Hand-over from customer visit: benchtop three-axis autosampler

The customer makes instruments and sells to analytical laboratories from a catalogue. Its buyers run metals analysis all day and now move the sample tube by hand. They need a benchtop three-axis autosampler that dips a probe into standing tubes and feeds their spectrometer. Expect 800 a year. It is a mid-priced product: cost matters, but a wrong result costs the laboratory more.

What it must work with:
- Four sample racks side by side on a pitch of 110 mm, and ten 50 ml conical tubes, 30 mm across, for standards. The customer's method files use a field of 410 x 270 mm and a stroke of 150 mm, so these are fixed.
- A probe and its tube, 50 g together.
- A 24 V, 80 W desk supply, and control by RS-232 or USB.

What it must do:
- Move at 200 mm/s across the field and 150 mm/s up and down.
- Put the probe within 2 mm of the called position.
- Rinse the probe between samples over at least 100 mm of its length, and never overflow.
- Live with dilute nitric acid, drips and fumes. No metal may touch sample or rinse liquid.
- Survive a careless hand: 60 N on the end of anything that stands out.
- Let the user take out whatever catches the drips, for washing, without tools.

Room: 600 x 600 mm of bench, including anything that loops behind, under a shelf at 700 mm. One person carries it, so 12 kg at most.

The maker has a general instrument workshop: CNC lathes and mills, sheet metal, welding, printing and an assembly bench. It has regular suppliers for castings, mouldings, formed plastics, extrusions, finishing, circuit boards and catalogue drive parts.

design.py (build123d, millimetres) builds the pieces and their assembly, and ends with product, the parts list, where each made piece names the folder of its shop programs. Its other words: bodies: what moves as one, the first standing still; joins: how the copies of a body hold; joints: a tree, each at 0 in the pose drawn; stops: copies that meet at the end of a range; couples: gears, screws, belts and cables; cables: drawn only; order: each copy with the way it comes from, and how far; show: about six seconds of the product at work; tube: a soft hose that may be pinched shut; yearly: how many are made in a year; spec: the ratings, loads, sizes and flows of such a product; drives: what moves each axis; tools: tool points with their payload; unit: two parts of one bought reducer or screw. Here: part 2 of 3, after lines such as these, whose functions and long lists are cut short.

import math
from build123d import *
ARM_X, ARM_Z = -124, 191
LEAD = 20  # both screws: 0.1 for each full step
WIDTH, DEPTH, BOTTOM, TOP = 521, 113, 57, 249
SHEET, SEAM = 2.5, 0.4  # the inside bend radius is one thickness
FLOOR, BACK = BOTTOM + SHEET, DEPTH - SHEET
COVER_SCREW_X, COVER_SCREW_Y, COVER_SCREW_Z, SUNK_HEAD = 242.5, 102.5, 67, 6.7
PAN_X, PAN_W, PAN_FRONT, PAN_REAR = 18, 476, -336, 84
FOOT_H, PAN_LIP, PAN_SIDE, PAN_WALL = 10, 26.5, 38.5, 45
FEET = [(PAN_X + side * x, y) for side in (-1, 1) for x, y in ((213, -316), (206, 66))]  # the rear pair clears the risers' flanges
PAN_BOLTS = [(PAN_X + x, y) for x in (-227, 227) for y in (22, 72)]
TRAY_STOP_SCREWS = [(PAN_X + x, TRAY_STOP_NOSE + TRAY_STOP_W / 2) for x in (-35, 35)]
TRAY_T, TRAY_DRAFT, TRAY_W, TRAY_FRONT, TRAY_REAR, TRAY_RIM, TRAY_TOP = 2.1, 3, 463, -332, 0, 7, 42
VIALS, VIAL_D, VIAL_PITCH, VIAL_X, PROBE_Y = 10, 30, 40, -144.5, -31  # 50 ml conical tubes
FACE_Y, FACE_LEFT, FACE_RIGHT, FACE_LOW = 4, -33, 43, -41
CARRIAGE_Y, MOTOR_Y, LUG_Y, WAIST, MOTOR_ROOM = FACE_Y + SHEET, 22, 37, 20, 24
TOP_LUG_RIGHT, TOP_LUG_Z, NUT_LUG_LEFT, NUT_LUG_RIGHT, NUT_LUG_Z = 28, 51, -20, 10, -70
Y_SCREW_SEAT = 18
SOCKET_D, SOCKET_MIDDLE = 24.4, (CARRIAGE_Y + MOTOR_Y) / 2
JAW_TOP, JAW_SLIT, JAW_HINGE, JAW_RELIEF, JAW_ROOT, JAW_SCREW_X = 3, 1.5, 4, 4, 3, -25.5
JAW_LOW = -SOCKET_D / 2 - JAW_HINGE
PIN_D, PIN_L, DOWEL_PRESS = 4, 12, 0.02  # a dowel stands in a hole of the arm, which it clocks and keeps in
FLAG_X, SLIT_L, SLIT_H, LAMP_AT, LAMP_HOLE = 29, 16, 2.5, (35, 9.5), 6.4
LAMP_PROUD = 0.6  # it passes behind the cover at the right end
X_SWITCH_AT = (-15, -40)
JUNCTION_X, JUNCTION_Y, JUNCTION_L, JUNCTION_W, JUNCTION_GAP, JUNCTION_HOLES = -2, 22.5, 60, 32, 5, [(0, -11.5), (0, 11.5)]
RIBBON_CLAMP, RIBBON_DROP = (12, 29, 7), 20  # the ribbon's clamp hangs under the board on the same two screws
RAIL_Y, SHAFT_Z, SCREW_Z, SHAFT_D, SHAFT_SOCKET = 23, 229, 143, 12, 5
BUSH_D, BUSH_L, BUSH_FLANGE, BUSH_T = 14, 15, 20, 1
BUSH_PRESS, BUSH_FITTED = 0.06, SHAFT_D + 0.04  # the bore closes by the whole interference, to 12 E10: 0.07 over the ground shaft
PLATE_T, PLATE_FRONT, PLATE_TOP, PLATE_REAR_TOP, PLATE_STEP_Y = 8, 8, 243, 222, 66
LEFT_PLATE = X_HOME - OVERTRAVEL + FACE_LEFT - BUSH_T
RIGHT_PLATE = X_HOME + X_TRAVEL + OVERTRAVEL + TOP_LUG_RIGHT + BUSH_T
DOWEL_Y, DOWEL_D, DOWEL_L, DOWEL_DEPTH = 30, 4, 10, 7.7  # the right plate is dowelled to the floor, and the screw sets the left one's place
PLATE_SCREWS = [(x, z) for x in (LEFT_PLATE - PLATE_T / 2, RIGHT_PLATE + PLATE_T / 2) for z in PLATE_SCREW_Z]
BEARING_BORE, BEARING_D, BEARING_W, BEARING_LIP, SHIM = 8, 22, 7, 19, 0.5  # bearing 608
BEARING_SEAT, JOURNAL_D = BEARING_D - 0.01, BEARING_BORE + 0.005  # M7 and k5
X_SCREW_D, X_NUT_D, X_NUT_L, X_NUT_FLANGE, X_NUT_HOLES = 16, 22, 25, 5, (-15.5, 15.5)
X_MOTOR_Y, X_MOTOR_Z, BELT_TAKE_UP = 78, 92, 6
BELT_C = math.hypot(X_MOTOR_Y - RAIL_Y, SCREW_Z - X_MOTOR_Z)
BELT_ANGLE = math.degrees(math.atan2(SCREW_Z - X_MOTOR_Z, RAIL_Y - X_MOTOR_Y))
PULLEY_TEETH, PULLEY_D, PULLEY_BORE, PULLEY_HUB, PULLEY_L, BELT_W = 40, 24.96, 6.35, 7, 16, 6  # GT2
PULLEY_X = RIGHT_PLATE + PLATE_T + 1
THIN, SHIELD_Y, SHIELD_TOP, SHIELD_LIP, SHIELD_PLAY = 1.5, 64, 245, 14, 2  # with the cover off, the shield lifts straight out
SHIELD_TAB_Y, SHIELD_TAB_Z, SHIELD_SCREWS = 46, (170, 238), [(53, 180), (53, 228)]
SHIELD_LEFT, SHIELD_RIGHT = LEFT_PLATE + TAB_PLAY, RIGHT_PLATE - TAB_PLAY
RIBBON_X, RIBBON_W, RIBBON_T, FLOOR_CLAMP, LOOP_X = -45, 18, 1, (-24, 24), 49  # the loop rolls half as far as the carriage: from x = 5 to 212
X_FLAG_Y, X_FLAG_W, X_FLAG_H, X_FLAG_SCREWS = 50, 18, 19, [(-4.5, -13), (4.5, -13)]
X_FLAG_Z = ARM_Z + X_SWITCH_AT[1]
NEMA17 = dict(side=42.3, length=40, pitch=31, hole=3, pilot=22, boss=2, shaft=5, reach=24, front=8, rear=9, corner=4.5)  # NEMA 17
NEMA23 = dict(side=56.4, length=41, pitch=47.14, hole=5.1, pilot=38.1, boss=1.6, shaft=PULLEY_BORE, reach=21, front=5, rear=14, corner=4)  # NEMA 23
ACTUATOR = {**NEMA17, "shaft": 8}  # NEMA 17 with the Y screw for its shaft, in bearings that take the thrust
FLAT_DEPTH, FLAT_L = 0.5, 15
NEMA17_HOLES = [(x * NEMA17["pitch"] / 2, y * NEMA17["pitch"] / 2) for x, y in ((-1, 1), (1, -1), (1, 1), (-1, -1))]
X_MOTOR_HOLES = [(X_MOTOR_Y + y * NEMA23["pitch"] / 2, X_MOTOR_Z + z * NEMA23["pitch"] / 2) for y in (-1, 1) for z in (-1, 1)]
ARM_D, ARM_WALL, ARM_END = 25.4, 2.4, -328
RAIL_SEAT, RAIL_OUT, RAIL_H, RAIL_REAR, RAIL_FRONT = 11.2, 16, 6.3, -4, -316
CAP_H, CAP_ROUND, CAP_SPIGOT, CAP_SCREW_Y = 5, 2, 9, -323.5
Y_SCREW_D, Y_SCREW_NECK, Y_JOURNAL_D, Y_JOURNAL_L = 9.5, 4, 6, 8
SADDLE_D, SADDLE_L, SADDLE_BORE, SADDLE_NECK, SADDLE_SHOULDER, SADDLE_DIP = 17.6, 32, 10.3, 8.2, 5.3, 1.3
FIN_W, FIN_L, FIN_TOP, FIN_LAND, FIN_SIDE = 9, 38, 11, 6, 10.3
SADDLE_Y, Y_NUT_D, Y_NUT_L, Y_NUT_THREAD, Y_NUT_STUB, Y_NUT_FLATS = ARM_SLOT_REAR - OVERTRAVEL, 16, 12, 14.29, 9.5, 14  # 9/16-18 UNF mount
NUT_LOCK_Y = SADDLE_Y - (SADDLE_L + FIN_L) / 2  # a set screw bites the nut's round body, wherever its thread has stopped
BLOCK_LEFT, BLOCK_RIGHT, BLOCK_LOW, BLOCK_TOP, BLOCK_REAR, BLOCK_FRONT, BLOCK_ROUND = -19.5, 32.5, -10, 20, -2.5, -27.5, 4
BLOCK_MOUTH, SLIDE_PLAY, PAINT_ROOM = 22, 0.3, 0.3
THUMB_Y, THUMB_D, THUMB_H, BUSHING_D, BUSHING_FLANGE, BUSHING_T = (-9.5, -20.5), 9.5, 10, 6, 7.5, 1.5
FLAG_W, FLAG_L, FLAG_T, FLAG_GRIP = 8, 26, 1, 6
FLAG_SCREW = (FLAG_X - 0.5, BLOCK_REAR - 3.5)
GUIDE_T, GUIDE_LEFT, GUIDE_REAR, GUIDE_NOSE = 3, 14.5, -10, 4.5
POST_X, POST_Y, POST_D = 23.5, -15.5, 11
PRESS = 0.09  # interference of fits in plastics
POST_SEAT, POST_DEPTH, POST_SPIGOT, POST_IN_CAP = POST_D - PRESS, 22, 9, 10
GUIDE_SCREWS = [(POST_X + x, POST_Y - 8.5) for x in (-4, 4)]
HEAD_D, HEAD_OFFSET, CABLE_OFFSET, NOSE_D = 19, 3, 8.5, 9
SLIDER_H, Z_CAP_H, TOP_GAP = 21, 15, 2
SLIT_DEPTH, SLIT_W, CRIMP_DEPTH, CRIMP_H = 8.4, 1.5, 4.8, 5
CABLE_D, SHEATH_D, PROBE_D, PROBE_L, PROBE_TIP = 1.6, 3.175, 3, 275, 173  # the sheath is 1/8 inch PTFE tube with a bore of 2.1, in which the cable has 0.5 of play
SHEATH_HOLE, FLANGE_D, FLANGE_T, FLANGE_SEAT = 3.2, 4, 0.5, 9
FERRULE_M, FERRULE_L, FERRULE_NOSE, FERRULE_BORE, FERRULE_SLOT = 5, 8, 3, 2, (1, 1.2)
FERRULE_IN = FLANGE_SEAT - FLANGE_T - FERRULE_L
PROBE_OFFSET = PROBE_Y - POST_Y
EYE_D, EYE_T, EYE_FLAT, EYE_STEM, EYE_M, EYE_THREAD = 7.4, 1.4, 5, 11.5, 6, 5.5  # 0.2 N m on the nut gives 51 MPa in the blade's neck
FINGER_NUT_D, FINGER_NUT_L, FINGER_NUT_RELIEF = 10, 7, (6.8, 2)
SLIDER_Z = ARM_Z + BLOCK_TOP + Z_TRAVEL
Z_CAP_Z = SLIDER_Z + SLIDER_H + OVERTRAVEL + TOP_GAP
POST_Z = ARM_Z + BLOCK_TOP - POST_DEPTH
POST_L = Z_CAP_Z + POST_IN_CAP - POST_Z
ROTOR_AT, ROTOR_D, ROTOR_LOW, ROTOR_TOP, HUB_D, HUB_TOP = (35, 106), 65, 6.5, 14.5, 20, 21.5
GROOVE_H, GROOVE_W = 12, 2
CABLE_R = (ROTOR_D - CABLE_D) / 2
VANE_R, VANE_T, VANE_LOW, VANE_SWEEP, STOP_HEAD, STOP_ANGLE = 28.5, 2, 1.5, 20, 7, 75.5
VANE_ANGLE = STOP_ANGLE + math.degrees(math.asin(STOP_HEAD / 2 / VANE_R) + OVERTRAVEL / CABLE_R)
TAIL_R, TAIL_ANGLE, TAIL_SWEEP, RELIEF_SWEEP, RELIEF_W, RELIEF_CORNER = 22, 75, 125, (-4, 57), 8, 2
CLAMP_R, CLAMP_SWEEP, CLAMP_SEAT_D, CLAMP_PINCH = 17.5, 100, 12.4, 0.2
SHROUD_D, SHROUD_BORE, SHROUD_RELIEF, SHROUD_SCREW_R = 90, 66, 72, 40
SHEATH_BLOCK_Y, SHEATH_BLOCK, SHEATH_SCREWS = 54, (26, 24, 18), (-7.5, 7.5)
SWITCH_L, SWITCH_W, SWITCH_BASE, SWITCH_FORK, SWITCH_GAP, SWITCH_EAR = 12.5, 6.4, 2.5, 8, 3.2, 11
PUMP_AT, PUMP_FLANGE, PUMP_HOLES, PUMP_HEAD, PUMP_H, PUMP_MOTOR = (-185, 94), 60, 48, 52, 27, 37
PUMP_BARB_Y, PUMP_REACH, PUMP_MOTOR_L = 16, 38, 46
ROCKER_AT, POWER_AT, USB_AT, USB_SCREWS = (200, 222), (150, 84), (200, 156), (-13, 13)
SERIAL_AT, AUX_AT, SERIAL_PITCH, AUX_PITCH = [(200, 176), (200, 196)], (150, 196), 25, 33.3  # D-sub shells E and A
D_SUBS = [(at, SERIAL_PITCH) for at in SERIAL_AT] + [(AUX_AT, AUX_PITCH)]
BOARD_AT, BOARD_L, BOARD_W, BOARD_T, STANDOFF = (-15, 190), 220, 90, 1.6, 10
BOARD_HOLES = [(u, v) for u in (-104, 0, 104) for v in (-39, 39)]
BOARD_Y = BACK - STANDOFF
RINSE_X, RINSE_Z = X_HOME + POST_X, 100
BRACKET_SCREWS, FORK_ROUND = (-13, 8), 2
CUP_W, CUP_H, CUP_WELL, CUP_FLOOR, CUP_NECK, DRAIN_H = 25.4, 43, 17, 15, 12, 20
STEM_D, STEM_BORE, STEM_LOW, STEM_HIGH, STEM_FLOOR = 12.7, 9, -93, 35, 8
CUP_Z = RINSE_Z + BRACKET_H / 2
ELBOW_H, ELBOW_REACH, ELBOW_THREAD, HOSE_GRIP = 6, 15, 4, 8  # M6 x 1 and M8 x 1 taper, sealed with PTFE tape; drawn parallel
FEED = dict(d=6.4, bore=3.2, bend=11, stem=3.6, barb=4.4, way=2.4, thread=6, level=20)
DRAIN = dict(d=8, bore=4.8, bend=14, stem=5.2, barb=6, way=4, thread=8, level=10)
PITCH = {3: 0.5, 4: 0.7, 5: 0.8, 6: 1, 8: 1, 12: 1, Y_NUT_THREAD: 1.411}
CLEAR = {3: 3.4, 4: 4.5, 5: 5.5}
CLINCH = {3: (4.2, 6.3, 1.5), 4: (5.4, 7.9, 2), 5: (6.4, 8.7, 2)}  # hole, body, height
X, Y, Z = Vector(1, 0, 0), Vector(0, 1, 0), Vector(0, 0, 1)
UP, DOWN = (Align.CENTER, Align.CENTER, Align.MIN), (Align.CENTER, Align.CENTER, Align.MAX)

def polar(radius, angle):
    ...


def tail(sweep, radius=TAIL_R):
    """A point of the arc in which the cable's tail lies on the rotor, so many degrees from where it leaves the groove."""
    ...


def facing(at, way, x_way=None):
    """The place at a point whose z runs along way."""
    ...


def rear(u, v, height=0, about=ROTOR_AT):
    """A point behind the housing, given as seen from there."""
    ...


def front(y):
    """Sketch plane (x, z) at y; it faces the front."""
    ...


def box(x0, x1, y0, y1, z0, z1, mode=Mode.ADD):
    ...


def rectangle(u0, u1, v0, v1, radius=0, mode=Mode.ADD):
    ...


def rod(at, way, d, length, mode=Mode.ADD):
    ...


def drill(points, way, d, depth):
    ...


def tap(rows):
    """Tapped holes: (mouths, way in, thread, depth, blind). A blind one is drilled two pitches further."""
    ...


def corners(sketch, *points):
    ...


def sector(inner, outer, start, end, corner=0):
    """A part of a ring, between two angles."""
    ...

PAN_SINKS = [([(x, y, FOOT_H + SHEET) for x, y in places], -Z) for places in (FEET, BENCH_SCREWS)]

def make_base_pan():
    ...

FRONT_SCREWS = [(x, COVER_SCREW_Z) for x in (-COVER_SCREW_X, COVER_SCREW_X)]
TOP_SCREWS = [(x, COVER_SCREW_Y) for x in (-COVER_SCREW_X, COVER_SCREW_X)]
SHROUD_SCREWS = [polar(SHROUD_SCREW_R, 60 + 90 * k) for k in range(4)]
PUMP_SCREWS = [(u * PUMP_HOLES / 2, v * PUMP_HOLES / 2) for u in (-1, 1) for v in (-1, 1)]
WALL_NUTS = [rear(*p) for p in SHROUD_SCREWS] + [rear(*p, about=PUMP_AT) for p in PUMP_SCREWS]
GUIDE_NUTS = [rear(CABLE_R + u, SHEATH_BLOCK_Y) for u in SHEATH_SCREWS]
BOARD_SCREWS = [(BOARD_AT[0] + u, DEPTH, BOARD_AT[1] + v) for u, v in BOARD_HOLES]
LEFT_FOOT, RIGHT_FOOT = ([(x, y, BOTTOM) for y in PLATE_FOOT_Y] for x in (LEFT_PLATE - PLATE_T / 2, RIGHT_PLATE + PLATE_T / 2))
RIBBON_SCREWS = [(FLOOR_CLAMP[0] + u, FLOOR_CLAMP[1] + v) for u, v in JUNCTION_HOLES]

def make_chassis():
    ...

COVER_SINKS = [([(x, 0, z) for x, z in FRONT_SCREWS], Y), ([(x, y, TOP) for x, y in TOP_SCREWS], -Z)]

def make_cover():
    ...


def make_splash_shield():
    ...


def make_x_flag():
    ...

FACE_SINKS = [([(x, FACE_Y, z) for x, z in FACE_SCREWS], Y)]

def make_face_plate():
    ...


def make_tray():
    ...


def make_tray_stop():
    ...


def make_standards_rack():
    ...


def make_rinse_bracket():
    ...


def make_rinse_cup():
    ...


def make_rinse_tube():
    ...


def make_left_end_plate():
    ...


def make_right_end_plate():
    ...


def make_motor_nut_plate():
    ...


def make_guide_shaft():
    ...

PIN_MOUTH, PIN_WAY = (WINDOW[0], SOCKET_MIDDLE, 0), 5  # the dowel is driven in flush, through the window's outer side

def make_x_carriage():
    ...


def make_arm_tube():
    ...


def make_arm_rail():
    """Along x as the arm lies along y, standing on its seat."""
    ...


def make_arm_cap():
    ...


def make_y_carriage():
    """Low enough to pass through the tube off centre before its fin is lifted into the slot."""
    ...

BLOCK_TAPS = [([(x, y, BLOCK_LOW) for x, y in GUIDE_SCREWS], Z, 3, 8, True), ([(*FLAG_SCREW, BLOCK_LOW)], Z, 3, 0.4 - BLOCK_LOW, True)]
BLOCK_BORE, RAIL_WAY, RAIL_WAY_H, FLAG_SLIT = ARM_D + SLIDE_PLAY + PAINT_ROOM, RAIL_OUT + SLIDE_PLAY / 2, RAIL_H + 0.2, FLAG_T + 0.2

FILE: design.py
def make_y_block():
    with BuildPart() as block:
        with BuildSketch(front(BLOCK_REAR)):
            rectangle(BLOCK_LEFT, BLOCK_RIGHT, BLOCK_LOW, BLOCK_TOP, 1)
            Circle(BLOCK_BORE / 2, mode=Mode.SUBTRACT)
            Rectangle(2 * RAIL_WAY, RAIL_WAY_H, mode=Mode.SUBTRACT)
            rectangle(-BLOCK_MOUTH / 2, BLOCK_MOUTH / 2, BLOCK_LOW, 0, mode=Mode.SUBTRACT)
        extrude(amount=BLOCK_REAR - BLOCK_FRONT)
        with BuildSketch(Plane.XY.offset(BLOCK_LOW)) as plan:
            rectangle(BLOCK_LEFT, BLOCK_RIGHT, BLOCK_FRONT, BLOCK_REAR)
            fillet(corners(plan, (BLOCK_RIGHT, BLOCK_FRONT)), BLOCK_ROUND)
        extrude(amount=BLOCK_TOP - BLOCK_LOW, mode=Mode.INTERSECT)
        drill([(POST_X, POST_Y, BLOCK_TOP)], -Z, POST_SEAT, POST_DEPTH)
        chamfer(block.edges(Select.LAST).filter_by(GeomType.CIRCLE).group_by(Axis.Z)[-1], 0.3)
        drill([(0, y, BLOCK_TOP) for y in THUMB_Y], -Z, BUSHING_D, BLOCK_TOP)
        box(0, BLOCK_RIGHT, BLOCK_REAR - FLAG_GRIP, BLOCK_REAR, -FLAG_SLIT / 2, FLAG_SLIT / 2, Mode.SUBTRACT)
        tap(BLOCK_TAPS)
    return block.part


BUSHING_L, BUSHING_BORE, BUSHING_FIT = BLOCK_TOP - FIN_TOP, 4.2, 0.08


def make_block_bushing():
    with BuildPart() as bushing:
        rod((0, 0, 0), Z, BUSHING_FLANGE, BUSHING_T)
        rod((0, 0, 0), -Z, BUSHING_D - BUSHING_FIT, BUSHING_L)
        chamfer(bushing.edges().group_by(Axis.Z)[0] + bushing.edges().group_by(Axis.Z)[-1], 0.3)
        drill([(0, 0, BUSHING_T)], -Z, BUSHING_BORE, BUSHING_L + BUSHING_T)
    return bushing.part


def make_y_flag():
    with BuildPart() as flag:
        with BuildSketch():
            rectangle(-FLAG_W / 2, FLAG_W / 2, 0, FLAG_L, 0.5)
        extrude(amount=FLAG_T)
    return flag.part


def make_guide_plate():
    with BuildPart() as plate:
        with BuildSketch() as outline:
            nose = PROBE_Y - GUIDE_NOSE
            Polygon((GUIDE_LEFT, GUIDE_REAR), (GUIDE_LEFT, BLOCK_FRONT), (POST_X - 3.5, nose), (POST_X + 3.5, nose), (BLOCK_RIGHT, BLOCK_FRONT), (BLOCK_RIGHT, GUIDE_REAR), align=None)
            fillet(outline.vertices(), 2)
            with Locations((POST_X, PROBE_Y)):
                Circle((PROBE_D + SLIDE_PLAY) / 2, mode=Mode.SUBTRACT)
            with Locations(*GUIDE_SCREWS):
                Circle(CLEAR[3] / 2, mode=Mode.SUBTRACT)
        extrude(amount=GUIDE_T)
    return plate.part


# ---------------------------------------------------------------- Z axis, about the post
def make_z_post():
    with BuildPart() as post:
        rod((0, 0, 0), Z, POST_D, POST_L - POST_IN_CAP)  # both ends are knurled
        rod((0, 0, POST_L), -Z, POST_SPIGOT + PRESS, POST_IN_CAP)
        chamfer(post.edges().group_by(Axis.Z)[0] + post.edges().group_by(Axis.Z)[-1], 0.5)
    return post.part


SLIDER_BORE, PROBE_HOLE, CABLE_HOLE = POST_D + 0.1, PROBE_D + 0.1, CABLE_D + 0.2
NOSE_Y, HEEL_Y = PROBE_OFFSET - NOSE_D / 2, HEAD_OFFSET + HEAD_D / 2


def make_z_slider():
    mid = SLIDER_H / 2
    with BuildPart() as slider:
        with BuildSketch() as outline:
            with Locations((0, HEAD_OFFSET)):
                Circle(HEAD_D / 2)
            with Locations((0, PROBE_OFFSET / 2)):
                SlotCenterToCenter(-PROBE_OFFSET, NOSE_D, rotation=90)
            fillet([v for v in outline.vertices() if PROBE_OFFSET + 1 < v.Y < 0], 12)
        extrude(amount=SLIDER_H)
        drill([(0, 0, 0)], Z, SLIDER_BORE, SLIDER_H)
        drill([(0, PROBE_OFFSET, 0)], Z, PROBE_HOLE, SLIDER_H)
        drill([(0, CABLE_OFFSET, 0)], Z, CABLE_HOLE, SLIDER_H)
        box(-HEAD_D, HEAD_D, NOSE_Y, NOSE_Y + SLIT_DEPTH, mid - SLIT_W / 2, mid + SLIT_W / 2, Mode.SUBTRACT)  # for the probe's eye
        box(-HEAD_D, HEAD_D, HEEL_Y - CRIMP_DEPTH, HEEL_Y, mid - CRIMP_H / 2, mid + CRIMP_H / 2, Mode.SUBTRACT)  # the cable is crimped flat in this window
    return slider.part


FERRULE_TAP = (FERRULE_M, FLANGE_SEAT - 2 * PITCH[FERRULE_M], True)  # the floor of its core hole is the flange's seat
Z_CAP_TAPS = [([(0, CABLE_OFFSET, 0)], Z, *FERRULE_TAP)]


def make_z_cap():
    with BuildPart() as cap:
        rod((0, HEAD_OFFSET, 0), Z, HEAD_D, Z_CAP_H)
        drill([(0, 0, 0)], Z, POST_SPIGOT, POST_IN_CAP + 0.5)
        chamfer(cap.edges().group_by(Axis.Z)[0] + cap.edges().group_by(Axis.Z)[-1], 0.2)
        drill([(0, CABLE_OFFSET, 0)], Z, SHEATH_HOLE, Z_CAP_H)
        chamfer(cap.edges(Select.LAST).filter_by(GeomType.CIRCLE).group_by(Axis.Z)[-1], 0.3)
        tap(Z_CAP_TAPS)
    return cap.part


def make_sheath_ferrule():
    """It stands on its slotted end; the plain nose bears on the sheath's flange."""
    slot_w, slot_h = FERRULE_SLOT
    with BuildPart() as ferrule:
        rod((0, 0, 0), Z, FERRULE_M, FERRULE_L - FERRULE_NOSE)
        chamfer(ferrule.edges().filter_by(GeomType.CIRCLE), (FERRULE_M - FLANGE_D) / 2)
        rod((0, 0, 0), Z, FLANGE_D, FERRULE_L)
        drill([(0, 0, 0)], Z, FERRULE_BORE, FERRULE_L)
        box(-FERRULE_M, FERRULE_M, -slot_w / 2, slot_w / 2, 0, slot_h, Mode.SUBTRACT)
    return ferrule.part


def make_probe_eye():
    """A flat eye round the probe, with an M6 stem along z."""
    r = EYE_D / 2
    with BuildPart() as eye:
        rod((0, 0, -r), Z, EYE_D, EYE_D)
        chamfer(eye.edges().filter_by(GeomType.CIRCLE), (EYE_D - EYE_M) / 2)
        rod((0, 0, 0), Z, EYE_M, EYE_STEM)
        chamfer(eye.edges().group_by(Axis.Z)[-1], 0.6)
        for way in (-1, 1):
            box(-r, r, way * EYE_T / 2, way * r, -r, EYE_FLAT, Mode.SUBTRACT)
        drill([(0, -r, 0)], Y, PROBE_HOLE, EYE_D)
    return eye.part


def make_finger_nut():
    with BuildPart() as nut:
        rod((0, 0, 0), Z, FINGER_NUT_D, FINGER_NUT_L)  # knurled
        chamfer(nut.edges().filter_by(GeomType.CIRCLE), 0.6)
        drill([(0, 0, 0)], Z, EYE_M, FINGER_NUT_L)
        drill([(0, 0, 0)], Z, *FINGER_NUT_RELIEF)  # over the thread's run-out
    return nut.part


ROTOR_BORE, HUB_SCREW_H = NEMA17["shaft"] + 0.03, (ROTOR_TOP + HUB_TOP) / 2
TAIL_FLOOR, TAIL_WALL = GROOVE_H - GROOVE_W / 2, TAIL_R - CABLE_D / 2
CLAMP_AT, CLAMP_H = tail(CLAMP_SWEEP, CLAMP_R), TAIL_FLOOR + CABLE_D - CLAMP_PINCH
ROTOR_TAPS = [([(0, HUB_D / 2, HUB_SCREW_H)], -Y, 3, HUB_D / 2 - 1, False), ([(*CLAMP_AT, CLAMP_H)], -Z, 4, CLAMP_H - ROTOR_LOW, False)]
VANE = (VANE_R - VANE_T / 2, VANE_R + VANE_T / 2, VANE_ANGLE, VANE_ANGLE + VANE_SWEEP)
TAIL_RELIEF = (TAIL_WALL, TAIL_WALL + RELIEF_W, TAIL_ANGLE - RELIEF_SWEEP[1], TAIL_ANGLE - RELIEF_SWEEP[0])


def make_z_rotor():
    r, root = ROTOR_D / 2, ROTOR_D / 2 - CABLE_D
    with BuildPart() as rotor:
        with BuildSketch(Plane.XZ) as section:
            rectangle(ROTOR_BORE / 2, r, ROTOR_LOW, ROTOR_TOP)
            rectangle(ROTOR_BORE / 2, HUB_D / 2, ROTOR_LOW, HUB_TOP)
            chamfer(corners(section, (r, ROTOR_LOW), (r, ROTOR_TOP), (HUB_D / 2, HUB_TOP)), 0.4)
            rectangle(root, r, GROOVE_H - GROOVE_W / 2, GROOVE_H + GROOVE_W / 2, mode=Mode.SUBTRACT)
        revolve(axis=Axis.Z)
        extrude(Plane.XY.offset(VANE_LOW) * sector(*VANE), ROTOR_LOW - VANE_LOW, dir=Z)
        with BuildSketch(Plane.XY.offset(TAIL_FLOOR)):  # the way of the cable's tail
            with Locations(tail(0, 0)):
                add(sector(*TAIL_RELIEF, RELIEF_CORNER))
                add(sector(TAIL_WALL, TAIL_WALL + GROOVE_W, TAIL_ANGLE - TAIL_SWEEP, TAIL_ANGLE - RELIEF_SWEEP[1] / 2))
            with Locations(tail(TAIL_SWEEP, TAIL_WALL + GROOVE_W / 2)):
                Circle(GROOVE_W / 2)
        extrude(amount=ROTOR_TOP - TAIL_FLOOR, mode=Mode.SUBTRACT)
        drill([(*CLAMP_AT, ROTOR_TOP)], -Z, CLAMP_SEAT_D, ROTOR_TOP - CLAMP_H)  # the clamp's washer
        tap(ROTOR_TAPS)
    return rotor.part


CABLE_WAY, DRIVER_HOLE = 2.2, 5.5


def make_rotor_shroud():
    with BuildPart() as shroud:
        rod((0, 0, 0), Z, SHROUD_D, ROTOR_TOP)
        drill([(0, 0, 0)], Z, SHROUD_BORE, ROTOR_TOP)  # too close for the cable to leave its groove
        drill([(0, 0, 0)], Z, SHROUD_RELIEF, ROTOR_LOW - 0.5)
        chamfer(shroud.edges().group_by(Axis.Z)[-1].sort_by(SortBy.RADIUS)[-1], 1)
        box(CABLE_R - CABLE_WAY / 2, CABLE_R + CABLE_WAY / 2, 0, SHROUD_D, GROOVE_H - GROOVE_W / 2, ROTOR_TOP, Mode.SUBTRACT)
        drill([(x, y, 0) for x, y in SHROUD_SCREWS], Z, CLEAR[3], ROTOR_TOP)
        drill([(0, VANE_R + SWITCH_EAR, 0)], Z, DRIVER_HOLE, ROTOR_TOP)  # over the home switch's screw
    return shroud.part


GUIDE_MOUTH = (0, -SHEATH_BLOCK[1] / 2, GROOVE_H)
GUIDE_TAPS = [([GUIDE_MOUTH], Y, *FERRULE_TAP)]


def make_cable_guide():
    wide, long, high = SHEATH_BLOCK
    with BuildPart() as guide:
        with BuildSketch():
            RectangleRounded(wide, long, 4)
            with Locations(*[(u, 0) for u in SHEATH_SCREWS]):
                Circle(CLEAR[4] / 2, mode=Mode.SUBTRACT)
        extrude(amount=high)
        drill([GUIDE_MOUTH], Y, SHEATH_HOLE, long)
        tap(GUIDE_TAPS)
    return guide.part


# ---------------------------------------------------------------- circuit boards
def board(length, width, holes):
    with BuildPart() as bare:
        with BuildSketch():
            Rectangle(length, width)
            with Locations(*holes):
                Circle(1.6, mode=Mode.SUBTRACT)
        extrude(amount=BOARD_T)
    return bare.part


def make_main_board():
    return board(BOARD_L, BOARD_W, BOARD_HOLES)


def make_carriage_board():
    return board(JUNCTION_L, JUNCTION_W, JUNCTION_HOLES)


# ---------------------------------------------------------------- bought parts
def ring(outside, bore, height):
    with BuildPart() as part:
        rod((0, 0, 0), Z, outside, height)
        drill([(0, 0, 0)], Z, bore, height)
    return part.part


def shank(m, length):
    rod((0, 0, 0), -Z, m, length - 0.12 * m)
    with Locations((0, 0, -length)):
        Cone(0.38 * m, m / 2, 0.12 * m, align=UP)


def hexagon(flats, z0, z1, mode=Mode.ADD):
    extrude(Face(Wire.make_polygon([(*polar(flats / math.sqrt(3), 60 * k), z0) for k in range(6)])), z1 - z0, dir=Z, mode=mode)


def cross_recess(m, top):
    for long, wide in ((m, 0.22 * m), (0.22 * m, m)):
        box(-long / 2, long / 2, -wide / 2, wide / 2, top - 0.4 * m, top, Mode.SUBTRACT)


def make_cap_screw(m, length):
    head, key = {3: (5.5, 2.5), 4: (7, 3), 5: (8.5, 4)}[m]
    with BuildPart() as screw:
        rod((0, 0, 0), Z, head, m)
        chamfer(screw.edges().group_by(Axis.Z)[-1], 0.1 * m)
        shank(m, length)
        hexagon(key, 0.45 * m, m, Mode.SUBTRACT)
    return screw.part


def make_pan_screw(m, length):
    head, high = {3: (5.6, 2.4), 4: (8, 3.1)}[m]
    with BuildPart() as screw:
        rod((0, 0, 0), Z, head, high)
        fillet(screw.edges().group_by(Axis.Z)[-1], high / 2)
        shank(m, length)
        cross_recess(m, high)
    return screw.part


def make_sunk_screw():
    with BuildPart() as screw:
        Cone(1.5, SUNK_HEAD / 2, SUNK_HEAD / 2 - 1.5, align=DOWN)
        shank(3, 8)
        cross_recess(3.5, 0)
    return screw.part


def make_set_screw(m, length):
    with BuildPart() as screw:
        shank(m, length)
        hexagon(m / 2, -0.4 * length, 0, Mode.SUBTRACT)
    return screw.part


def make_thumbscrew(length):
    with BuildPart() as screw:
        rod((0, 0, 0), Z, THUMB_D, THUMB_H)
        chamfer(screw.edges().filter_by(GeomType.CIRCLE), 1)
        with PolarLocations(THUMB_D / 2, 20):  # straight knurl
            Box(0.5, 0.5, THUMB_H, rotation=(0, 0, 45), align=UP, mode=Mode.SUBTRACT)
        shank(4, length)
    return screw.part


def make_jack_screw():
    with BuildPart() as screw:
        hexagon(4.8, 0, 4.8)
        shank(3, 7)
        drill([(0, 0, 4.8)], -Z, 2.8, 4)
    return screw.part


def make_m3_hexagon(high):
    """A nut, or a standoff tapped through."""
    with BuildPart() as nut:
        hexagon(5.5, 0, high)
        drill([(0, 0, 0)], Z, 3, high)
    return nut.part


def make_lock_nut():
    with BuildPart() as nut:
        hexagon(7, 0, 3.2)
        rod((0, 0, 0), Z, 6.6, 5)
        chamfer(nut.edges().group_by(Axis.Z)[-1], 0.5)
        drill([(0, 0, 0)], Z, 4, 5)
    return nut.part


def make_ribbon_clamp():
    """Two bars that the screws draw together on the ribbon; drawn as one"""
    wide, long, high = RIBBON_CLAMP
    with BuildPart() as clamp:
        with BuildSketch():
            RectangleRounded(wide, long, 2)
            with Locations(*JUNCTION_HOLES):
                Circle(CLEAR[3] / 2, mode=Mode.SUBTRACT)
        extrude(amount=high)
        with Locations((0, 0, high / 2)):
            Box(wide, RIBBON_W + 0.4, RIBBON_T, mode=Mode.SUBTRACT)
    return clamp.part


def make_clinch_nut(m):
    hole, body, high = CLINCH[m]
    with BuildPart() as nut:
        rod((0, 0, 0), Z, body, high)
        rod((0, 0, 0), -Z, hole, 0.9)
        drill([(0, 0, high)], -Z, m, high + 0.9)
    return nut.part


def make_dowel(d, length):
    with BuildPart() as pin:
        rod((0, 0, 0), Z, d, length)
        chamfer(pin.edges().filter_by(GeomType.CIRCLE), 0.1 * d)
    return pin.part


FOOT_SEAT = 2.8


def make_foot():
    with BuildPart() as foot:
        Cone(6.25, 7.5, FOOT_H, align=DOWN)
        fillet(foot.edges().group_by(Axis.Z)[0], 1.1)
        drill([(0, 0, 0)], -Z, 3.3, FOOT_H)
        drill([(0, 0, -FOOT_SEAT)], -Z, 6.8, FOOT_H)
    return foot.part


def make_bush():
    """As sold, before it is pressed in."""
    with BuildPart() as bush:
        rod((0, 0, 0), -Z, BUSH_D + BUSH_PRESS, BUSH_L - BUSH_T)
        chamfer(bush.edges().group_by(Axis.Z)[0], 0.4)
        rod((0, 0, 0), Z, BUSH_FLANGE, BUSH_T)
        drill([(0, 0, BUSH_T)], -Z, BUSH_FITTED + BUSH_PRESS, BUSH_L)
    return bush.part


def stepper_block(size, top, tall):
    """A length of the motor's body; those with through holes are cut back for the screws' heads."""
    with BuildPart() as block:
        with Locations((0, 0, top)):
            Box(size["side"], size["side"], tall, align=DOWN)
        chamfer(block.edges().filter_by(Axis.Z), size["corner"])
        if size["hole"] > 3 and top < 0:
            with PolarLocations(size["pitch"] / math.sqrt(2) + 10, 4, 45):
                Box(20, 9.6, 4 * size["length"], mode=Mode.SUBTRACT)
            with GridLocations(size["pitch"], size["pitch"], 2, 2):
                Cylinder(4.8, 4 * size["length"], mode=Mode.SUBTRACT)
    return block.part


def make_stepper_caps(size):
    blocks = [stepper_block(size, 0, size["front"]), stepper_block(size, size["rear"] - size["length"], size["rear"])]
    with BuildPart() as caps:
        add(blocks)
        rod((0, 0, 0), Z, size["pilot"], size["boss"])
        drill([(0, 0, size["boss"])], -Z, size["shaft"] + 0.2, size["boss"] + size["front"] - 1)
        with GridLocations(size["pitch"], size["pitch"], 2, 2):
            Cylinder(size["hole"] / 2, min(size["front"], 4.5 if size["hole"] == 3 else 5), align=DOWN, mode=Mode.SUBTRACT)
    return caps.part


def make_stepper_stator(size):
    return stepper_block(size, -size["front"], size["length"] - size["front"] - size["rear"])


def make_stepper_shaft(size):
    d, reach = size["shaft"], size["reach"]
    with BuildPart() as shaft:
        rod((0, 0, reach), -Z, d, reach + size["front"] - 1.2)
        chamfer(shaft.edges().group_by(Axis.Z)[-1], 0.06 * d)
        box(-d, d, d / 2 - FLAT_DEPTH, d, reach - FLAT_L, reach, Mode.SUBTRACT)
    return shaft.part


def helix(d, starts, z0, z1):
    """The rolled length of a right-handed multi-start screw."""
    with BuildSketch(Plane.XY.offset(z0)) as section:
        Circle(d / 2)
        with PolarLocations(0.55 * d, starts):
            Circle(0.7 * d / starts, mode=Mode.SUBTRACT)
    return Solid.extrude_linear_with_rotation(section.sketch.face(), (0, 0, z0), (0, 0, z1 - z0), 360 * (z1 - z0) / LEAD)


def make_x_lead_screw():
    """Along z from the left end plate's inner face, with its journals as ordered."""
    span, end = RIGHT_PLATE - LEFT_PLATE, PULLEY_X + PULLEY_L - LEFT_PLATE
    thread = helix(X_SCREW_D, 4, 3, span - 3)
    with BuildPart() as screw:
        rod((0, 0, 3), -Z, 11, 3 - SHIM)
        rod((0, 0, 3), -Z, JOURNAL_D, 3 + BEARING_W)
        rod((0, 0, span - 3), Z, 11, 3)
        rod((0, 0, span), Z, JOURNAL_D, BEARING_W)
        rod((0, 0, span), Z, PULLEY_BORE - 0.02, end - span)
        box(-4, 4, PULLEY_BORE / 2 - FLAT_DEPTH, 4, end - PULLEY_L, end, Mode.SUBTRACT)
        add(thread)
    return screw.part


def make_x_nut():
    with BuildPart() as nut:
        with BuildSketch():
            SlotOverall(42, 26, rotation=90)
            with Locations(*[(0, v) for v in X_NUT_HOLES]):
                Circle(CLEAR[4] / 2, mode=Mode.SUBTRACT)
        extrude(amount=X_NUT_FLANGE)
        rod((0, 0, 0), -Z, X_NUT_D - 0.05, X_NUT_L)
        drill([(0, 0, X_NUT_FLANGE)], -Z, X_SCREW_D + 0.1, X_NUT_L + X_NUT_FLANGE)
    return nut.part

def make_y_lead_screw():
    """The actuator's own shaft, along z from its face, with the far journal as ordered."""
    end = MOTOR_Y - ARM_END - CAP_SPIGOT - 0.5
    thread = helix(Y_SCREW_D, 4, Y_SCREW_NECK, end)
    with BuildPart() as screw:
        rod((0, 0, Y_SCREW_NECK), -Z, ACTUATOR["shaft"], Y_SCREW_NECK + ACTUATOR["front"] - 1.2)
        rod((0, 0, end), Z, Y_JOURNAL_D, Y_JOURNAL_L)
        chamfer(screw.edges().group_by(Axis.Z)[-1], 0.5)
        add(thread)
    return screw.part


def make_y_nut():
    with BuildPart() as nut:
        rod((0, 0, Y_NUT_L / 2), Z, Y_NUT_D, Y_NUT_L / 2)
        box(-Y_NUT_FLATS / 2, Y_NUT_FLATS / 2, -Y_NUT_D, Y_NUT_D, 0, Y_NUT_L, Mode.INTERSECT)
        rod((0, 0, 0), Z, Y_NUT_D, Y_NUT_L / 2)
        rod((0, 0, 0), -Z, Y_NUT_THREAD, Y_NUT_STUB)
        drill([(0, 0, Y_NUT_L)], -Z, Y_SCREW_D + 0.1, Y_NUT_L + Y_NUT_STUB)
    return nut.part


def make_pulley():
    with BuildPart() as pulley:
        with BuildSketch(Plane.XY.offset(PULLEY_HUB)):
            Circle(PULLEY_D / 2)
            with PolarLocations(PULLEY_D / 2, PULLEY_TEETH):
                Rectangle(1.5, 1.2, mode=Mode.SUBTRACT)
        extrude(amount=PULLEY_L - PULLEY_HUB)
        for z in (PULLEY_HUB, PULLEY_L - 1):
            rod((0, 0, z), Z, 28, 1)
        rod((0, 0, 0), Z, 18, PULLEY_HUB)
        drill([(0, 0, 0)], Z, PULLEY_BORE, PULLEY_L)
        drill([(0, 0, PULLEY_HUB / 2)], Y, 4, 10)
    return pulley.part


def make_belt():
    """Drawn without its teeth"""
    with BuildPart() as belt:
        with BuildSketch():
            with Locations((BELT_C / 2, 0)):
                SlotCenterToCenter(BELT_C, PULLEY_D + 1.3)
                SlotCenterToCenter(BELT_C, PULLEY_D, mode=Mode.SUBTRACT)
        extrude(amount=BELT_W / 2, both=True)
    return belt.part


def make_optical_switch():
    """The forks stand on z = 0; the ear lies along x."""
    with BuildPart() as switch:
        box(-SWITCH_L / 2, SWITCH_EAR + 3.2, -SWITCH_W / 2, SWITCH_W / 2, -SWITCH_BASE, 0)
        box(-SWITCH_L / 2, SWITCH_L / 2, -SWITCH_W / 2, SWITCH_W / 2, 0, SWITCH_FORK)
        box(-SWITCH_GAP / 2, SWITCH_GAP / 2, -SWITCH_W, SWITCH_W, 0.5, SWITCH_FORK, Mode.SUBTRACT)
        drill([(SWITCH_EAR, 0, 0)], -Z, 3.2, SWITCH_BASE)
    return switch.part


def make_lamp_holder():
    with BuildPart() as holder:
        rod((0, 0, 0), Z, 8.6, LAMP_PROUD)
        rod((0, 0, 0), -Z, LAMP_HOLE - 0.1, 12)
        with Locations((0, 0, -SHEET)):  # snap collar
            Cone(LAMP_HOLE / 2 - 0.05, LAMP_HOLE / 2 + 0.35, 2.5, align=DOWN)
        drill([(0, 0, -5)], Z, 5, 5 + LAMP_PROUD)
        drill([(0, 0, -5)], Z, 5.6, 1)
    return holder.part


def make_lamp_lens():
    with BuildPart() as lens:
        rod((0, 0, -5), Z, 5, 5 + LAMP_PROUD)
        fillet(lens.edges().group_by(Axis.Z)[-1], 1.2)
        rod((0, 0, -5), Z, 5.6, 1)
    return lens.part


def make_probe():
    with BuildPart() as probe:
        rod((0, 0, 0), Z, PROBE_D, PROBE_L)
        chamfer(probe.edges().group_by(Axis.Z)[0], 0.8)  # bevelled tip
        rod((0, 0, PROBE_L - 16), Z, 4, 10)
        drill([(0, 0, 0)], Z, 0.8, PROBE_L)
    return probe.part


def make_elbow(size):
    """The thread points to -z, the barb to +x."""
    half = size["thread"] / 2 + 1
    with BuildPart() as elbow:
        box(-half, half, -half, half, 0, ELBOW_H + half - 0.5)
        rod((0, 0, 0), -Z, size["thread"], ELBOW_THREAD)
        rod((0, 0, ELBOW_H), X, size["stem"], ELBOW_REACH)
        with Locations(facing((ELBOW_REACH - 4, 0, ELBOW_H), X)):
            Cone(size["barb"] / 2, size["stem"] / 2, 4, align=UP)
        drill([(0, 0, ELBOW_H)], X, size["way"] - 0.2, ELBOW_REACH)
        drill([(0, 0, -ELBOW_THREAD)], Z, size["way"], ELBOW_THREAD + ELBOW_H + size["way"] / 2 + 0.3)
    return elbow.part


def make_hose(size, points):
    with BuildPart() as hose:
        with BuildLine() as way:
            FilletPolyline(*points, radius=size["bend"])
        with BuildSketch(Plane(points[0], z_dir=Vector(points[1]) - Vector(points[0]))):
            Circle(size["d"] / 2)
            Circle(size["bore"] / 2, mode=Mode.SUBTRACT)
        sweep(path=way.wire())
    return hose.part


def make_pump():
    with BuildPart() as pump:
        with BuildSketch():
            RectangleRounded(PUMP_FLANGE, PUMP_FLANGE, 5)
            with Locations(*PUMP_SCREWS):
                Circle(CLEAR[3] / 2, mode=Mode.SUBTRACT)
        extrude(amount=3)
        rod((0, 0, 0), Z, PUMP_HEAD, PUMP_H)
        fillet(pump.edges().group_by(Axis.Z)[-1], 2)
        for size in (FEED, DRAIN):
            for y in (-PUMP_BARB_Y, PUMP_BARB_Y):
                rod((0, y, size["level"]), X, size["barb"], PUMP_REACH)  # a ribbed barb, drawn plain over its crests
                drill([(PUMP_REACH, y, size["level"])], -X, size["way"], 12)
        rod((0, 0, 0), -Z, PUMP_MOTOR, 24)
        rod((0, 0, 0), -Z, PUMP_MOTOR - 3, PUMP_MOTOR_L)
        drill([(0, 0, PUMP_H)], -Z, 6.1, 12)
    return pump.part


def make_pump_rotor():
    with BuildPart() as rotor:
        rod((0, 0, PUMP_H + 0.3), Z, 26, 2.7)
        box(-13, 13, -1, 1, PUMP_H + 2, PUMP_H + 3, Mode.SUBTRACT)
        rod((0, 0, PUMP_H + 1), -Z, 6, 12.8)
    return rotor.part


def make_rocker_switch():
    with BuildPart() as switch:
        box(-10.5, 10.5, -7.5, 7.5, 0, 2)
        box(-9.5, 9.5, -6.35, 6.35, -11, 0)
        with BuildSketch(Plane.XZ):
            Polygon((-8.3, 2), (8.3, 2), (8.3, 5.1), (0, 3.1), (-8.3, 2.2), align=None)
            Polygon((-9.5, -8), (9.5, -8), (10, -SHEET), (-10, -SHEET), align=None)  # snap wedges
        extrude(amount=5, both=True)
        for x in (-3.5, 3.5):
            box(x - 0.4, x + 0.4, -2.4, 2.4, -17.1, -11)
    return switch.part


def make_power_socket():
    with BuildPart() as socket:
        rod((0, 0, 0), Z, 13.8, 2)
        rod((0, 0, 0), -Z, 12, 14)
        drill([(0, 0, 2)], -Z, 6.3, 10)
        rod((0, 0, -8), Z, 2.45, 9)
        for x in (-2, 2):
            box(x - 0.2, x + 0.2, -1.1, 1.1, -18.5, -14)
    return socket.part


def make_power_nut():
    with BuildPart() as nut:
        hexagon(14, 0, 4.3)
        drill([(0, 0, 0)], Z, 12, 4.3)
    return nut.part


def make_d_sub(pitch):
    with BuildPart() as plug:
        with BuildSketch():
            RectangleRounded(pitch + 5.8, 12.5, 1)
            with GridLocations(pitch, 0, 2, 1):
                Circle(1.55, mode=Mode.SUBTRACT)
        extrude(amount=1)
        with BuildSketch() as shell:
            Trapezoid(pitch - 6.8, 9, 80, rotation=180)
            fillet(shell.vertices(), 2.5)
        extrude(amount=7)
        with BuildSketch(Plane.XY.offset(7)):
            offset(shell.sketch_local, -0.5)
            pins = round((pitch - 11.2) / 2.77)
            with Locations(*[((k - (n - 1) / 2) * 2.77, y) for n, y in ((pins, 1.42), (pins - 1, -1.42)) for k in range(n)]):
                Circle(0.5, mode=Mode.SUBTRACT)
        extrude(amount=-5.5, mode=Mode.SUBTRACT)
        with BuildSketch():
            RectangleRounded(pitch - 7, 10.7, 2)
        extrude(amount=-9)
    return plug.part


def make_usb_socket():
    with BuildPart() as socket:
        with BuildSketch():
            SlotOverall(34, 13)
        extrude(amount=-6)
        box(-8, 8, -6.5, 6.5, -26, 0)
        box(-6, 6, -5.5, 5.5, 0, SHEET)
        box(-4.2, 4.2, -3.9, 3.9, -6, SHEET, Mode.SUBTRACT)
        box(-2.8, 2.8, -1.6, 1.6, -6, 1.5)
        drill([(u, 0, 0) for u in USB_SCREWS], -Z, 3, 6)
    return socket.part


# ---------------------------------------------------------------- places
def arm(x, y, z):
    """A point given from the arm's axis."""
    return Vector(ARM_X + x, y, ARM_Z + z)


def post(y, z):
    return Vector(ARM_X + POST_X, POST_Y + y, z)


def on_rear(about, height=0):
    return facing(rear(0, 0, height, about), Y, -X)


def seats(points, way):
    """Places for fasteners whose heads look along way."""
    return [facing(at, way) for at in points]


def from_pump(size, side, x, z, *onward):
    """A hose's size and way: off its channel's upper or lower barb to x, down to z, and on through points (x, y) at that height or (x, y, z)."""
    start = rear(PUMP_REACH - HOSE_GRIP, side * PUMP_BARB_Y, size["level"], PUMP_AT)
    return size, [start, Vector(x, start.Y, start.Z), Vector(x, start.Y, z), *[Vector(*(*p, z)[:3]) for p in onward]]


ARM = Pos(arm(0, 0, 0))
X_MOTOR = facing((RIGHT_PLATE, X_MOTOR_Y, X_MOTOR_Z), X, -Z)
Y_MOTOR = facing(arm(0, MOTOR_Y, 0), -Y, Z)
Z_MOTOR = on_rear(ROTOR_AT, -SHEET)
PULLEYS = [facing((PULLEY_X, X_MOTOR_Y, X_MOTOR_Z), X, -Z), facing((PULLEY_X, RAIL_Y, SCREW_Z), X, Y)]
BEARINGS = [facing((LEFT_PLATE, RAIL_Y, SCREW_Z), -X), facing((RIGHT_PLATE, RAIL_Y, SCREW_Z), X)]
MAIN_BOARD = facing((BOARD_AT[0], BOARD_Y, BOARD_AT[1]), -Y, X)
CARRIAGE_BOARD = facing(arm(JUNCTION_X, JUNCTION_Y, NUT_LUG_Z - JUNCTION_GAP), -Z, X)
RIBBON_CLAMPS = [CARRIAGE_BOARD * Pos(0, 0, BOARD_T + RIBBON_DROP), Pos(*FLOOR_CLAMP, FLOOR)]
JACK_SCREWS = [(x + side * pitch / 2, z) for (x, z), pitch in D_SUBS for side in (-1, 1)]
X_SWITCH = facing(arm(X_SWITCH_AT[0], LUG_Y + SWITCH_BASE, X_SWITCH_AT[1]), Y, Z)
Y_SWITCH = facing(arm(FLAG_X, MOTOR_Y, 0), -Y, -Z)
Z_SWITCH = facing(rear(0, VANE_R, -SHEET), Y, Z)
FERRULE_MOUTHS = [post(CABLE_OFFSET, Z_CAP_Z), rear(CABLE_R, SHEATH_BLOCK_Y - SHEATH_BLOCK[1] / 2, GROOVE_H)]
INLET = facing((RINSE_X, PROBE_Y, CUP_Z + STEM_LOW), -Z, Y)
OUTLET = facing((RINSE_X - CUP_W / 2, PROBE_Y, CUP_Z + DRAIN_H), -X, -Z)
INLET_BARB, OUTLET_BARB = ((place * Pos(ELBOW_REACH - HOSE_GRIP, 0, ELBOW_H)).position for place in (INLET, OUTLET))
HOSE_NEAR, HOSE_FAR, HOSE_END, DRAIN_LANE, DRAIN_TURN, DRAIN_Z = -238, -250, DEPTH + 32, RINSE_X - 9.5, 94, PAN_WALL + 4.5
FEED_Z, FEED_DROP_Y = PAN_WALL + 4, TRAY_REAR - 5  # the feed passes over the pan's wall and the tray's rim, then drops to its barb
# One channel of the pump feeds the cup from the rinse bottle, the other empties its overflow into the waste bottle; both stand behind the bench.
HOSES = {"Supply": from_pump(FEED, 1, HOSE_FAR, FEED["d"], (HOSE_FAR, HOSE_END)),
         "Feed": from_pump(FEED, -1, HOSE_NEAR, FEED_Z, (RINSE_X, DEPTH + FEED["level"]), (RINSE_X, FEED_DROP_Y), (RINSE_X, FEED_DROP_Y, INLET_BARB.Z), INLET_BARB),
         "Drain": from_pump(DRAIN, 1, HOSE_FAR, DRAIN_Z, (HOSE_FAR, DRAIN_TURN), (DRAIN_LANE, DRAIN_TURN), (DRAIN_LANE, 0), (OUTLET_BARB.X, PROBE_Y), OUTLET_BARB),
         "Waste": from_pump(DRAIN, -1, HOSE_NEAR, DRAIN["d"], (HOSE_NEAR, HOSE_END))}

if __name__ == "__main__":
    pan3 = {length: make_pan_screw(3, length) for length in (6, 8, 10, 12, 20)}
    pan4, short4, cap4, cap5 = make_pan_screw(4, 12), make_cap_screw(4, 10), make_cap_screw(4, 12), make_cap_screw(5, 10)
    motor4, cap3, long3, sunk, jack = make_cap_screw(4, 20), make_cap_screw(3, 8), make_cap_screw(3, 40), make_sunk_screw(), make_jack_screw()
    nut3, clinch3, clinch4, clinch5 = make_m3_hexagon(2.4), make_clinch_nut(3), make_clinch_nut(4), make_clinch_nut(5)
    washer4, washer5, set3, set4 = ring(9, 4.3, 0.8), ring(10, 5.3, 1), make_set_screw(3, 8), make_set_screw(4, 5)
    standoff, spacer, hanger, foot, bush = make_m3_hexagon(STANDOFF), ring(6, 3.2, JUNCTION_GAP), ring(6, 3.2, RIBBON_DROP), make_foot(), make_bush()
    inner_ring, outer_ring = ring(12.5, BEARING_BORE, BEARING_W), ring(BEARING_D, 13, BEARING_W)
    pulley, rail, bushing, switch = make_pulley(), make_arm_rail(), make_block_bushing(), make_optical_switch()
    ferrule, ribbon_clamp, serial, thumb16, thumb25 = make_sheath_ferrule(), make_ribbon_clamp(), make_d_sub(SERIAL_PITCH), make_thumbscrew(16), make_thumbscrew(25)
    assembly = Compound(children=[
        Location() * make_base_pan(),  # Base pan-1
        *[Pos(x, y, FOOT_H) * foot for x, y in FEET],  # Foot
        *[place * sunk for place in seats(PAN_SINKS[0][0], Z)],  # Foot screw
        *[facing((x, y, FOOT_H - FOOT_SEAT), -Z) * nut3 for x, y in FEET],  # Foot nut
        Pos(PAN_X, 0, FOOT_H + SHEET) * make_tray_stop(),  # Tray stop-1
        *[facing((x, y, FOOT_H), -Z) * washer4 for x, y in TRAY_STOP_SCREWS],  # Tray stop washer
        *[facing((x, y, FOOT_H - 0.8), -Z) * short4 for x, y in TRAY_STOP_SCREWS],  # Tray stop screw
        Location() * make_tray(),  # Tray-1
        Location() * make_standards_rack(),  # Standards rack-1
        Location() * make_chassis(),  # Chassis-1
        *[Pos(x, y, FLOOR) * clinch5 for x, y in PAN_BOLTS],  # Base nut
        *[facing((x, y, BOTTOM - SHEET), -Z) * washer5 for x, y in PAN_BOLTS],  # Base washer
        *[facing((x, y, BOTTOM - SHEET - 1), -Z) * cap5 for x, y in PAN_BOLTS],  # Base screw
        *[facing((x, 2 * SHEET, z), Y) * clinch3 for x, z in FRONT_SCREWS],  # Cover nut
        *[facing((x, y, TOP - 2 * SHEET), -Z) * clinch3 for x, y in TOP_SCREWS],  # Cover nut
        *[facing(at - Y * SHEET, -Y) * clinch3 for at in WALL_NUTS],  # Wall nut
        *[facing(at - Y * SHEET, -Y) * clinch4 for at in GUIDE_NUTS],  # Guide nut
        *[facing((x, y, BOTTOM), -Z) * clinch3 for x, y in RIBBON_SCREWS],  # Floor nut
        *[place * ribbon_clamp for place in RIBBON_CLAMPS],  # Ribbon clamp
        *[Pos(x, y, FLOOR + RIBBON_CLAMP[2]) * pan3[12] for x, y in RIBBON_SCREWS],  # Ribbon screw
        Location() * make_cover(),  # Cover-1
        *[place * sunk for points, way in COVER_SINKS for place in seats(points, -way)],  # Cover screw
        Pos(RINSE_X, 0, RINSE_Z) * make_rinse_bracket(),  # Rinse bracket-1
        *[facing((RINSE_X, SHEET, RINSE_Z + z), Y) * washer4 for z in BRACKET_SCREWS],  # Bracket washer
        *[facing((RINSE_X, SHEET + 0.8, RINSE_Z + z), Y) * pan4 for z in BRACKET_SCREWS],  # Bracket screw
        Pos(RINSE_X, PROBE_Y, CUP_Z) * make_rinse_cup(),  # Rinse cup-1
        Pos(RINSE_X, PROBE_Y, CUP_Z) * make_rinse_tube(),  # Rinse tube-1
        INLET * make_elbow(FEED),  # Hose elbow-1
        OUTLET * make_elbow(DRAIN),  # Drain elbow-1
        Pos(LEFT_PLATE, 0, 0) * make_left_end_plate(),  # Left end plate-1
        Pos(RIGHT_PLATE, 0, 0) * make_right_end_plate(),  # Right end plate-1
        *[facing((x, DEPTH, z), Y) * pan4 for x, z in PLATE_SCREWS],  # End plate screw
        *[place * pan4 for place in seats(LEFT_FOOT, -Z)],  # Left foot screw
        *[place * sunk for place in seats(RIGHT_FOOT, -Z)],  # Right foot screw
        facing((RIGHT_PLATE + PLATE_T / 2, DOWEL_Y, FLOOR + DOWEL_DEPTH), -Z) * make_dowel(DOWEL_D, DOWEL_L),  # End plate dowel-1
        Location() * make_splash_shield(),  # Splash shield-1
        *[facing((x + way * THIN, y, z), X * way) * pan3[8] for x, way in ((SHIELD_LEFT, 1), (SHIELD_RIGHT, -1)) for y, z in SHIELD_SCREWS],  # Shield screw
        Pos(LEFT_PLATE, X_FLAG_Y, X_FLAG_Z) * make_x_flag(),  # X flag-1
        *[facing((LEFT_PLATE + THIN, X_FLAG_Y + y, X_FLAG_Z + z), X) * pan3[8] for y, z in X_FLAG_SCREWS],  # X flag screw
        facing((RIGHT_PLATE + SHAFT_SOCKET, RAIL_Y, SHAFT_Z), X) * make_guide_shaft(),  # Guide shaft-1
        facing((RIGHT_PLATE + PLATE_T, RAIL_Y, SHAFT_Z), X) * make_cap_screw(5, 12),  # Shaft screw-1
        *[place * outer_ring for place in BEARINGS],  # Bearing outer ring
        *[place * inner_ring for place in BEARINGS],  # Bearing inner ring
        facing((LEFT_PLATE, RAIL_Y, SCREW_Z), X) * ring(12.5, BEARING_BORE, SHIM),  # Screw washer-1
        facing((LEFT_PLATE, RAIL_Y, SCREW_Z), X, Y) * make_x_lead_screw(),  # X lead screw-1
        X_MOTOR * make_stepper_caps(NEMA23),  # X motor caps-1
        X_MOTOR * make_stepper_stator(NEMA23),  # X motor stator-1
        X_MOTOR * make_stepper_shaft(NEMA23),  # X motor shaft-1
        *[facing((RIGHT_PLATE - NEMA23["front"], y, z), -X) * motor4 for y, z in X_MOTOR_HOLES],  # X motor screw
        facing((RIGHT_PLATE + PLATE_T, X_MOTOR_Y, X_MOTOR_Z), X, Y) * make_motor_nut_plate(),  # Motor nut plate-1
        *[place * pulley for place in PULLEYS],  # Pulley
        *[place * facing((0, PULLEY_BORE / 2 - FLAT_DEPTH + 5, PULLEY_HUB / 2), Y) * set4 for place in PULLEYS],  # Pulley screw
        facing((PULLEY_X + (PULLEY_HUB + PULLEY_L) / 2, X_MOTOR_Y, X_MOTOR_Z), X, (0, *polar(1, BELT_ANGLE))) * make_belt(),  # Belt-1
        ARM * make_x_carriage(),  # X carriage-1
        *[facing(arm(x, RAIL_Y, SHAFT_Z - ARM_Z), X * way) * bush for x, way in ((FACE_LEFT, -1), (TOP_LUG_RIGHT, 1))],  # Carriage bush
        facing(arm(NUT_LUG_RIGHT, RAIL_Y, SCREW_Z - ARM_Z), X, Y) * make_x_nut(),  # X nut-1
        *[facing(arm(NUT_LUG_RIGHT + X_NUT_FLANGE, RAIL_Y, SCREW_Z - ARM_Z + z), X) * cap4 for z in X_NUT_HOLES],  # X nut screw
        ARM * make_face_plate(),  # Face plate-1
        *[ARM * place * sunk for place in seats(FACE_SINKS[0][0], -Y)],  # Face screw
        facing(arm(LAMP_AT[0], FACE_Y, LAMP_AT[1]), -Y) * make_lamp_holder(),  # Lamp holder-1
        facing(arm(LAMP_AT[0], FACE_Y, LAMP_AT[1]), -Y) * make_lamp_lens(),  # Lamp lens-1
        *[place * switch for place in (X_SWITCH, Y_SWITCH, Z_SWITCH)],  # Home switch
        X_SWITCH * Pos(SWITCH_EAR, 0, 0) * pan3[8],  # Switch screw-1
        Y_SWITCH * facing((SWITCH_EAR, 0, -SWITCH_BASE), -Z) * pan3[8],  # Switch screw-2
        Z_SWITCH * Pos(SWITCH_EAR, 0, SHEET) * sunk,  # Z switch screw-1
        Z_SWITCH * facing((SWITCH_EAR, 0, -SWITCH_BASE), -Z, X) * nut3,  # Z switch nut-1
        CARRIAGE_BOARD * make_carriage_board(),  # Carriage board-1
        *[CARRIAGE_BOARD * Pos(u, v, -JUNCTION_GAP) * spacer for u, v in JUNCTION_HOLES],  # Board spacer
        *[CARRIAGE_BOARD * Pos(u, v, BOARD_T) * hanger for u, v in JUNCTION_HOLES],  # Clamp spacer
        *[RIBBON_CLAMPS[0] * Pos(u, v, RIBBON_CLAMP[2]) * long3 for u, v in JUNCTION_HOLES],  # Carriage board screw
        Y_MOTOR * make_stepper_caps(ACTUATOR),  # Y motor caps-1
        Y_MOTOR * make_stepper_stator(ACTUATOR),  # Y motor stator-1
        *[facing(arm(x, Y_SCREW_SEAT, z), -Y) * cap3 for x, z in NEMA17_HOLES[:2]],  # Y motor screw
        ARM * make_arm_tube(),  # Arm tube-1
        facing(arm(*PIN_MOUTH), -X) * make_dowel(PIN_D, PIN_L),  # Arm dowel-1
        facing(arm(JAW_SCREW_X, SOCKET_MIDDLE, JAW_LOW), -Z) * washer5,  # Arm clamp washer-1
        facing(arm(JAW_SCREW_X, SOCKET_MIDDLE, JAW_LOW - 1), -Z) * make_cap_screw(5, 30),  # Arm clamp screw-1
        *[facing(arm(way * RAIL_SEAT, 0, 0), X * way, Y) * rail for way in (-1, 1)],  # Arm rail
        facing(arm(0, ARM_END, 0), -Y, X) * make_arm_cap(),  # Arm cap-1
        facing(arm(0, CAP_SCREW_Y, -ARM_D / 2), -Z) * pan3[8],  # Arm cap screw-1
        Y_MOTOR * make_y_lead_screw(),  # Y lead screw-1
        ARM * make_y_carriage(),  # Y carriage-1
        facing(arm(0, SADDLE_Y - SADDLE_L, 0), -Y, Z) * make_y_nut(),  # Y nut-1
        Pos(arm(0, NUT_LOCK_Y, FIN_TOP)) * make_set_screw(3, 3),  # Y nut set screw-1
        ARM * make_y_block(),  # Y block-1
        *[Pos(arm(0, y, BLOCK_TOP)) * bushing for y in THUMB_Y],  # Block bushing
        *[Pos(arm(0, y, BLOCK_TOP + BUSHING_T)) * thumb16 for y in THUMB_Y],  # Block thumbscrew
        Pos(arm(FLAG_SCREW[0], BLOCK_REAR - FLAG_GRIP, FLAG_SLIT / 2 - FLAG_T)) * make_y_flag(),  # Y flag-1
        facing(arm(*FLAG_SCREW, FLAG_SLIT / 2 - FLAG_T - 8), -Z) * set3,  # Flag set screw-1
        Pos(arm(0, 0, BLOCK_LOW - GUIDE_T)) * make_guide_plate(),  # Guide plate-1
        *[facing(arm(x, y, BLOCK_LOW - GUIDE_T), -Z) * pan3[10] for x, y in GUIDE_SCREWS],  # Guide plate screw
        Pos(post(0, POST_Z)) * make_z_post(),  # Z post-1
        Pos(post(0, Z_CAP_Z)) * make_z_cap(),  # Z cap-1
        *[Pos(mouth + Z * FERRULE_IN) * ferrule for mouth in FERRULE_MOUTHS],  # Sheath ferrule
        Pos(post(0, SLIDER_Z)) * make_z_slider(),  # Z slider-1
        facing(post(PROBE_OFFSET, SLIDER_Z + SLIDER_H / 2), -Y, X) * make_probe_eye(),  # Probe eye-1
        facing(post(NOSE_Y, SLIDER_Z + SLIDER_H / 2), -Y) * make_finger_nut(),  # Finger nut-1
        Pos(post(PROBE_OFFSET, PROBE_TIP)) * make_probe(),  # Probe-1
        Z_MOTOR * make_stepper_caps(NEMA17),  # Motor caps-1
        Z_MOTOR * make_stepper_stator(NEMA17),  # Motor stator-1
        Z_MOTOR * make_stepper_shaft(NEMA17),  # Motor shaft-1
        *[facing(rear(u, v), Y) * pan3[6] for u, v in NEMA17_HOLES],  # Z motor screw
        on_rear(ROTOR_AT) * make_z_rotor(),  # Z rotor-1
        facing(rear(0, HUB_D / 2, HUB_SCREW_H), Z) * set3,  # Rotor set screw-1
        facing(rear(*polar(VANE_R, STOP_ANGLE)), Y) * make_cap_screw(4, 8),  # Rotor stop-1
        facing(rear(*polar(VANE_R, STOP_ANGLE), -SHEET), -Y, Z) * make_lock_nut(),  # Rotor stop nut-1
        facing(rear(*CLAMP_AT, CLAMP_H), Y) * ring(12, 4.3, 1),  # Clamp washer-1
        facing(rear(*CLAMP_AT, CLAMP_H + 1), Y) * make_thumbscrew(8),  # Clamp thumbscrew-1
        on_rear(ROTOR_AT) * make_rotor_shroud(),  # Rotor shroud-1
        *[facing(rear(u, v, ROTOR_TOP), Y) * pan3[20] for u, v in SHROUD_SCREWS],  # Shroud screw
        on_rear(ROTOR_AT) * Pos(CABLE_R, SHEATH_BLOCK_Y) * make_cable_guide(),  # Cable guide-1
        *[facing(rear(CABLE_R + u, SHEATH_BLOCK_Y, SHEATH_BLOCK[2]), Y) * thumb25 for u in SHEATH_SCREWS],  # Guide thumbscrew
        on_rear(PUMP_AT) * make_pump(),  # Pump-1
        on_rear(PUMP_AT) * make_pump_rotor(),  # Pump rotor-1
        *[facing(rear(u, v, 3, PUMP_AT), Y) * pan3[8] for u, v in PUMP_SCREWS],  # Pump screw
        Location() * make_hose(*HOSES["Supply"]),  # Supply hose-1
        Location() * make_hose(*HOSES["Feed"]),  # Feed hose-1
        Location() * make_hose(*HOSES["Drain"]),  # Drain hose-1
        Location() * make_hose(*HOSES["Waste"]),  # Waste hose-1
        MAIN_BOARD * make_main_board(),  # Main board-1
        *[MAIN_BOARD * Pos(u, v, -STANDOFF) * standoff for u, v in BOARD_HOLES],  # Board standoff
        *[MAIN_BOARD * Pos(u, v, BOARD_T) * pan3[6] for u, v in BOARD_HOLES],  # Main board screw
        *[place * pan3[6] for place in seats(BOARD_SCREWS, Y)],  # Standoff screw
        on_rear(ROCKER_AT) * Rot(0, 0, 90) * make_rocker_switch(),  # Power switch-1
        on_rear(POWER_AT) * make_power_socket(),  # Power socket-1
        facing(rear(0, 0, -SHEET, POWER_AT), -Y) * make_power_nut(),  # Power socket nut-1
        *[on_rear(at) * serial for at in SERIAL_AT],  # Serial port
        on_rear(AUX_AT) * make_d_sub(AUX_PITCH),  # Auxiliary port-1
        *[facing((x, DEPTH + 1, z), Y, Z) * jack for x, z in JACK_SCREWS],  # Jack screw
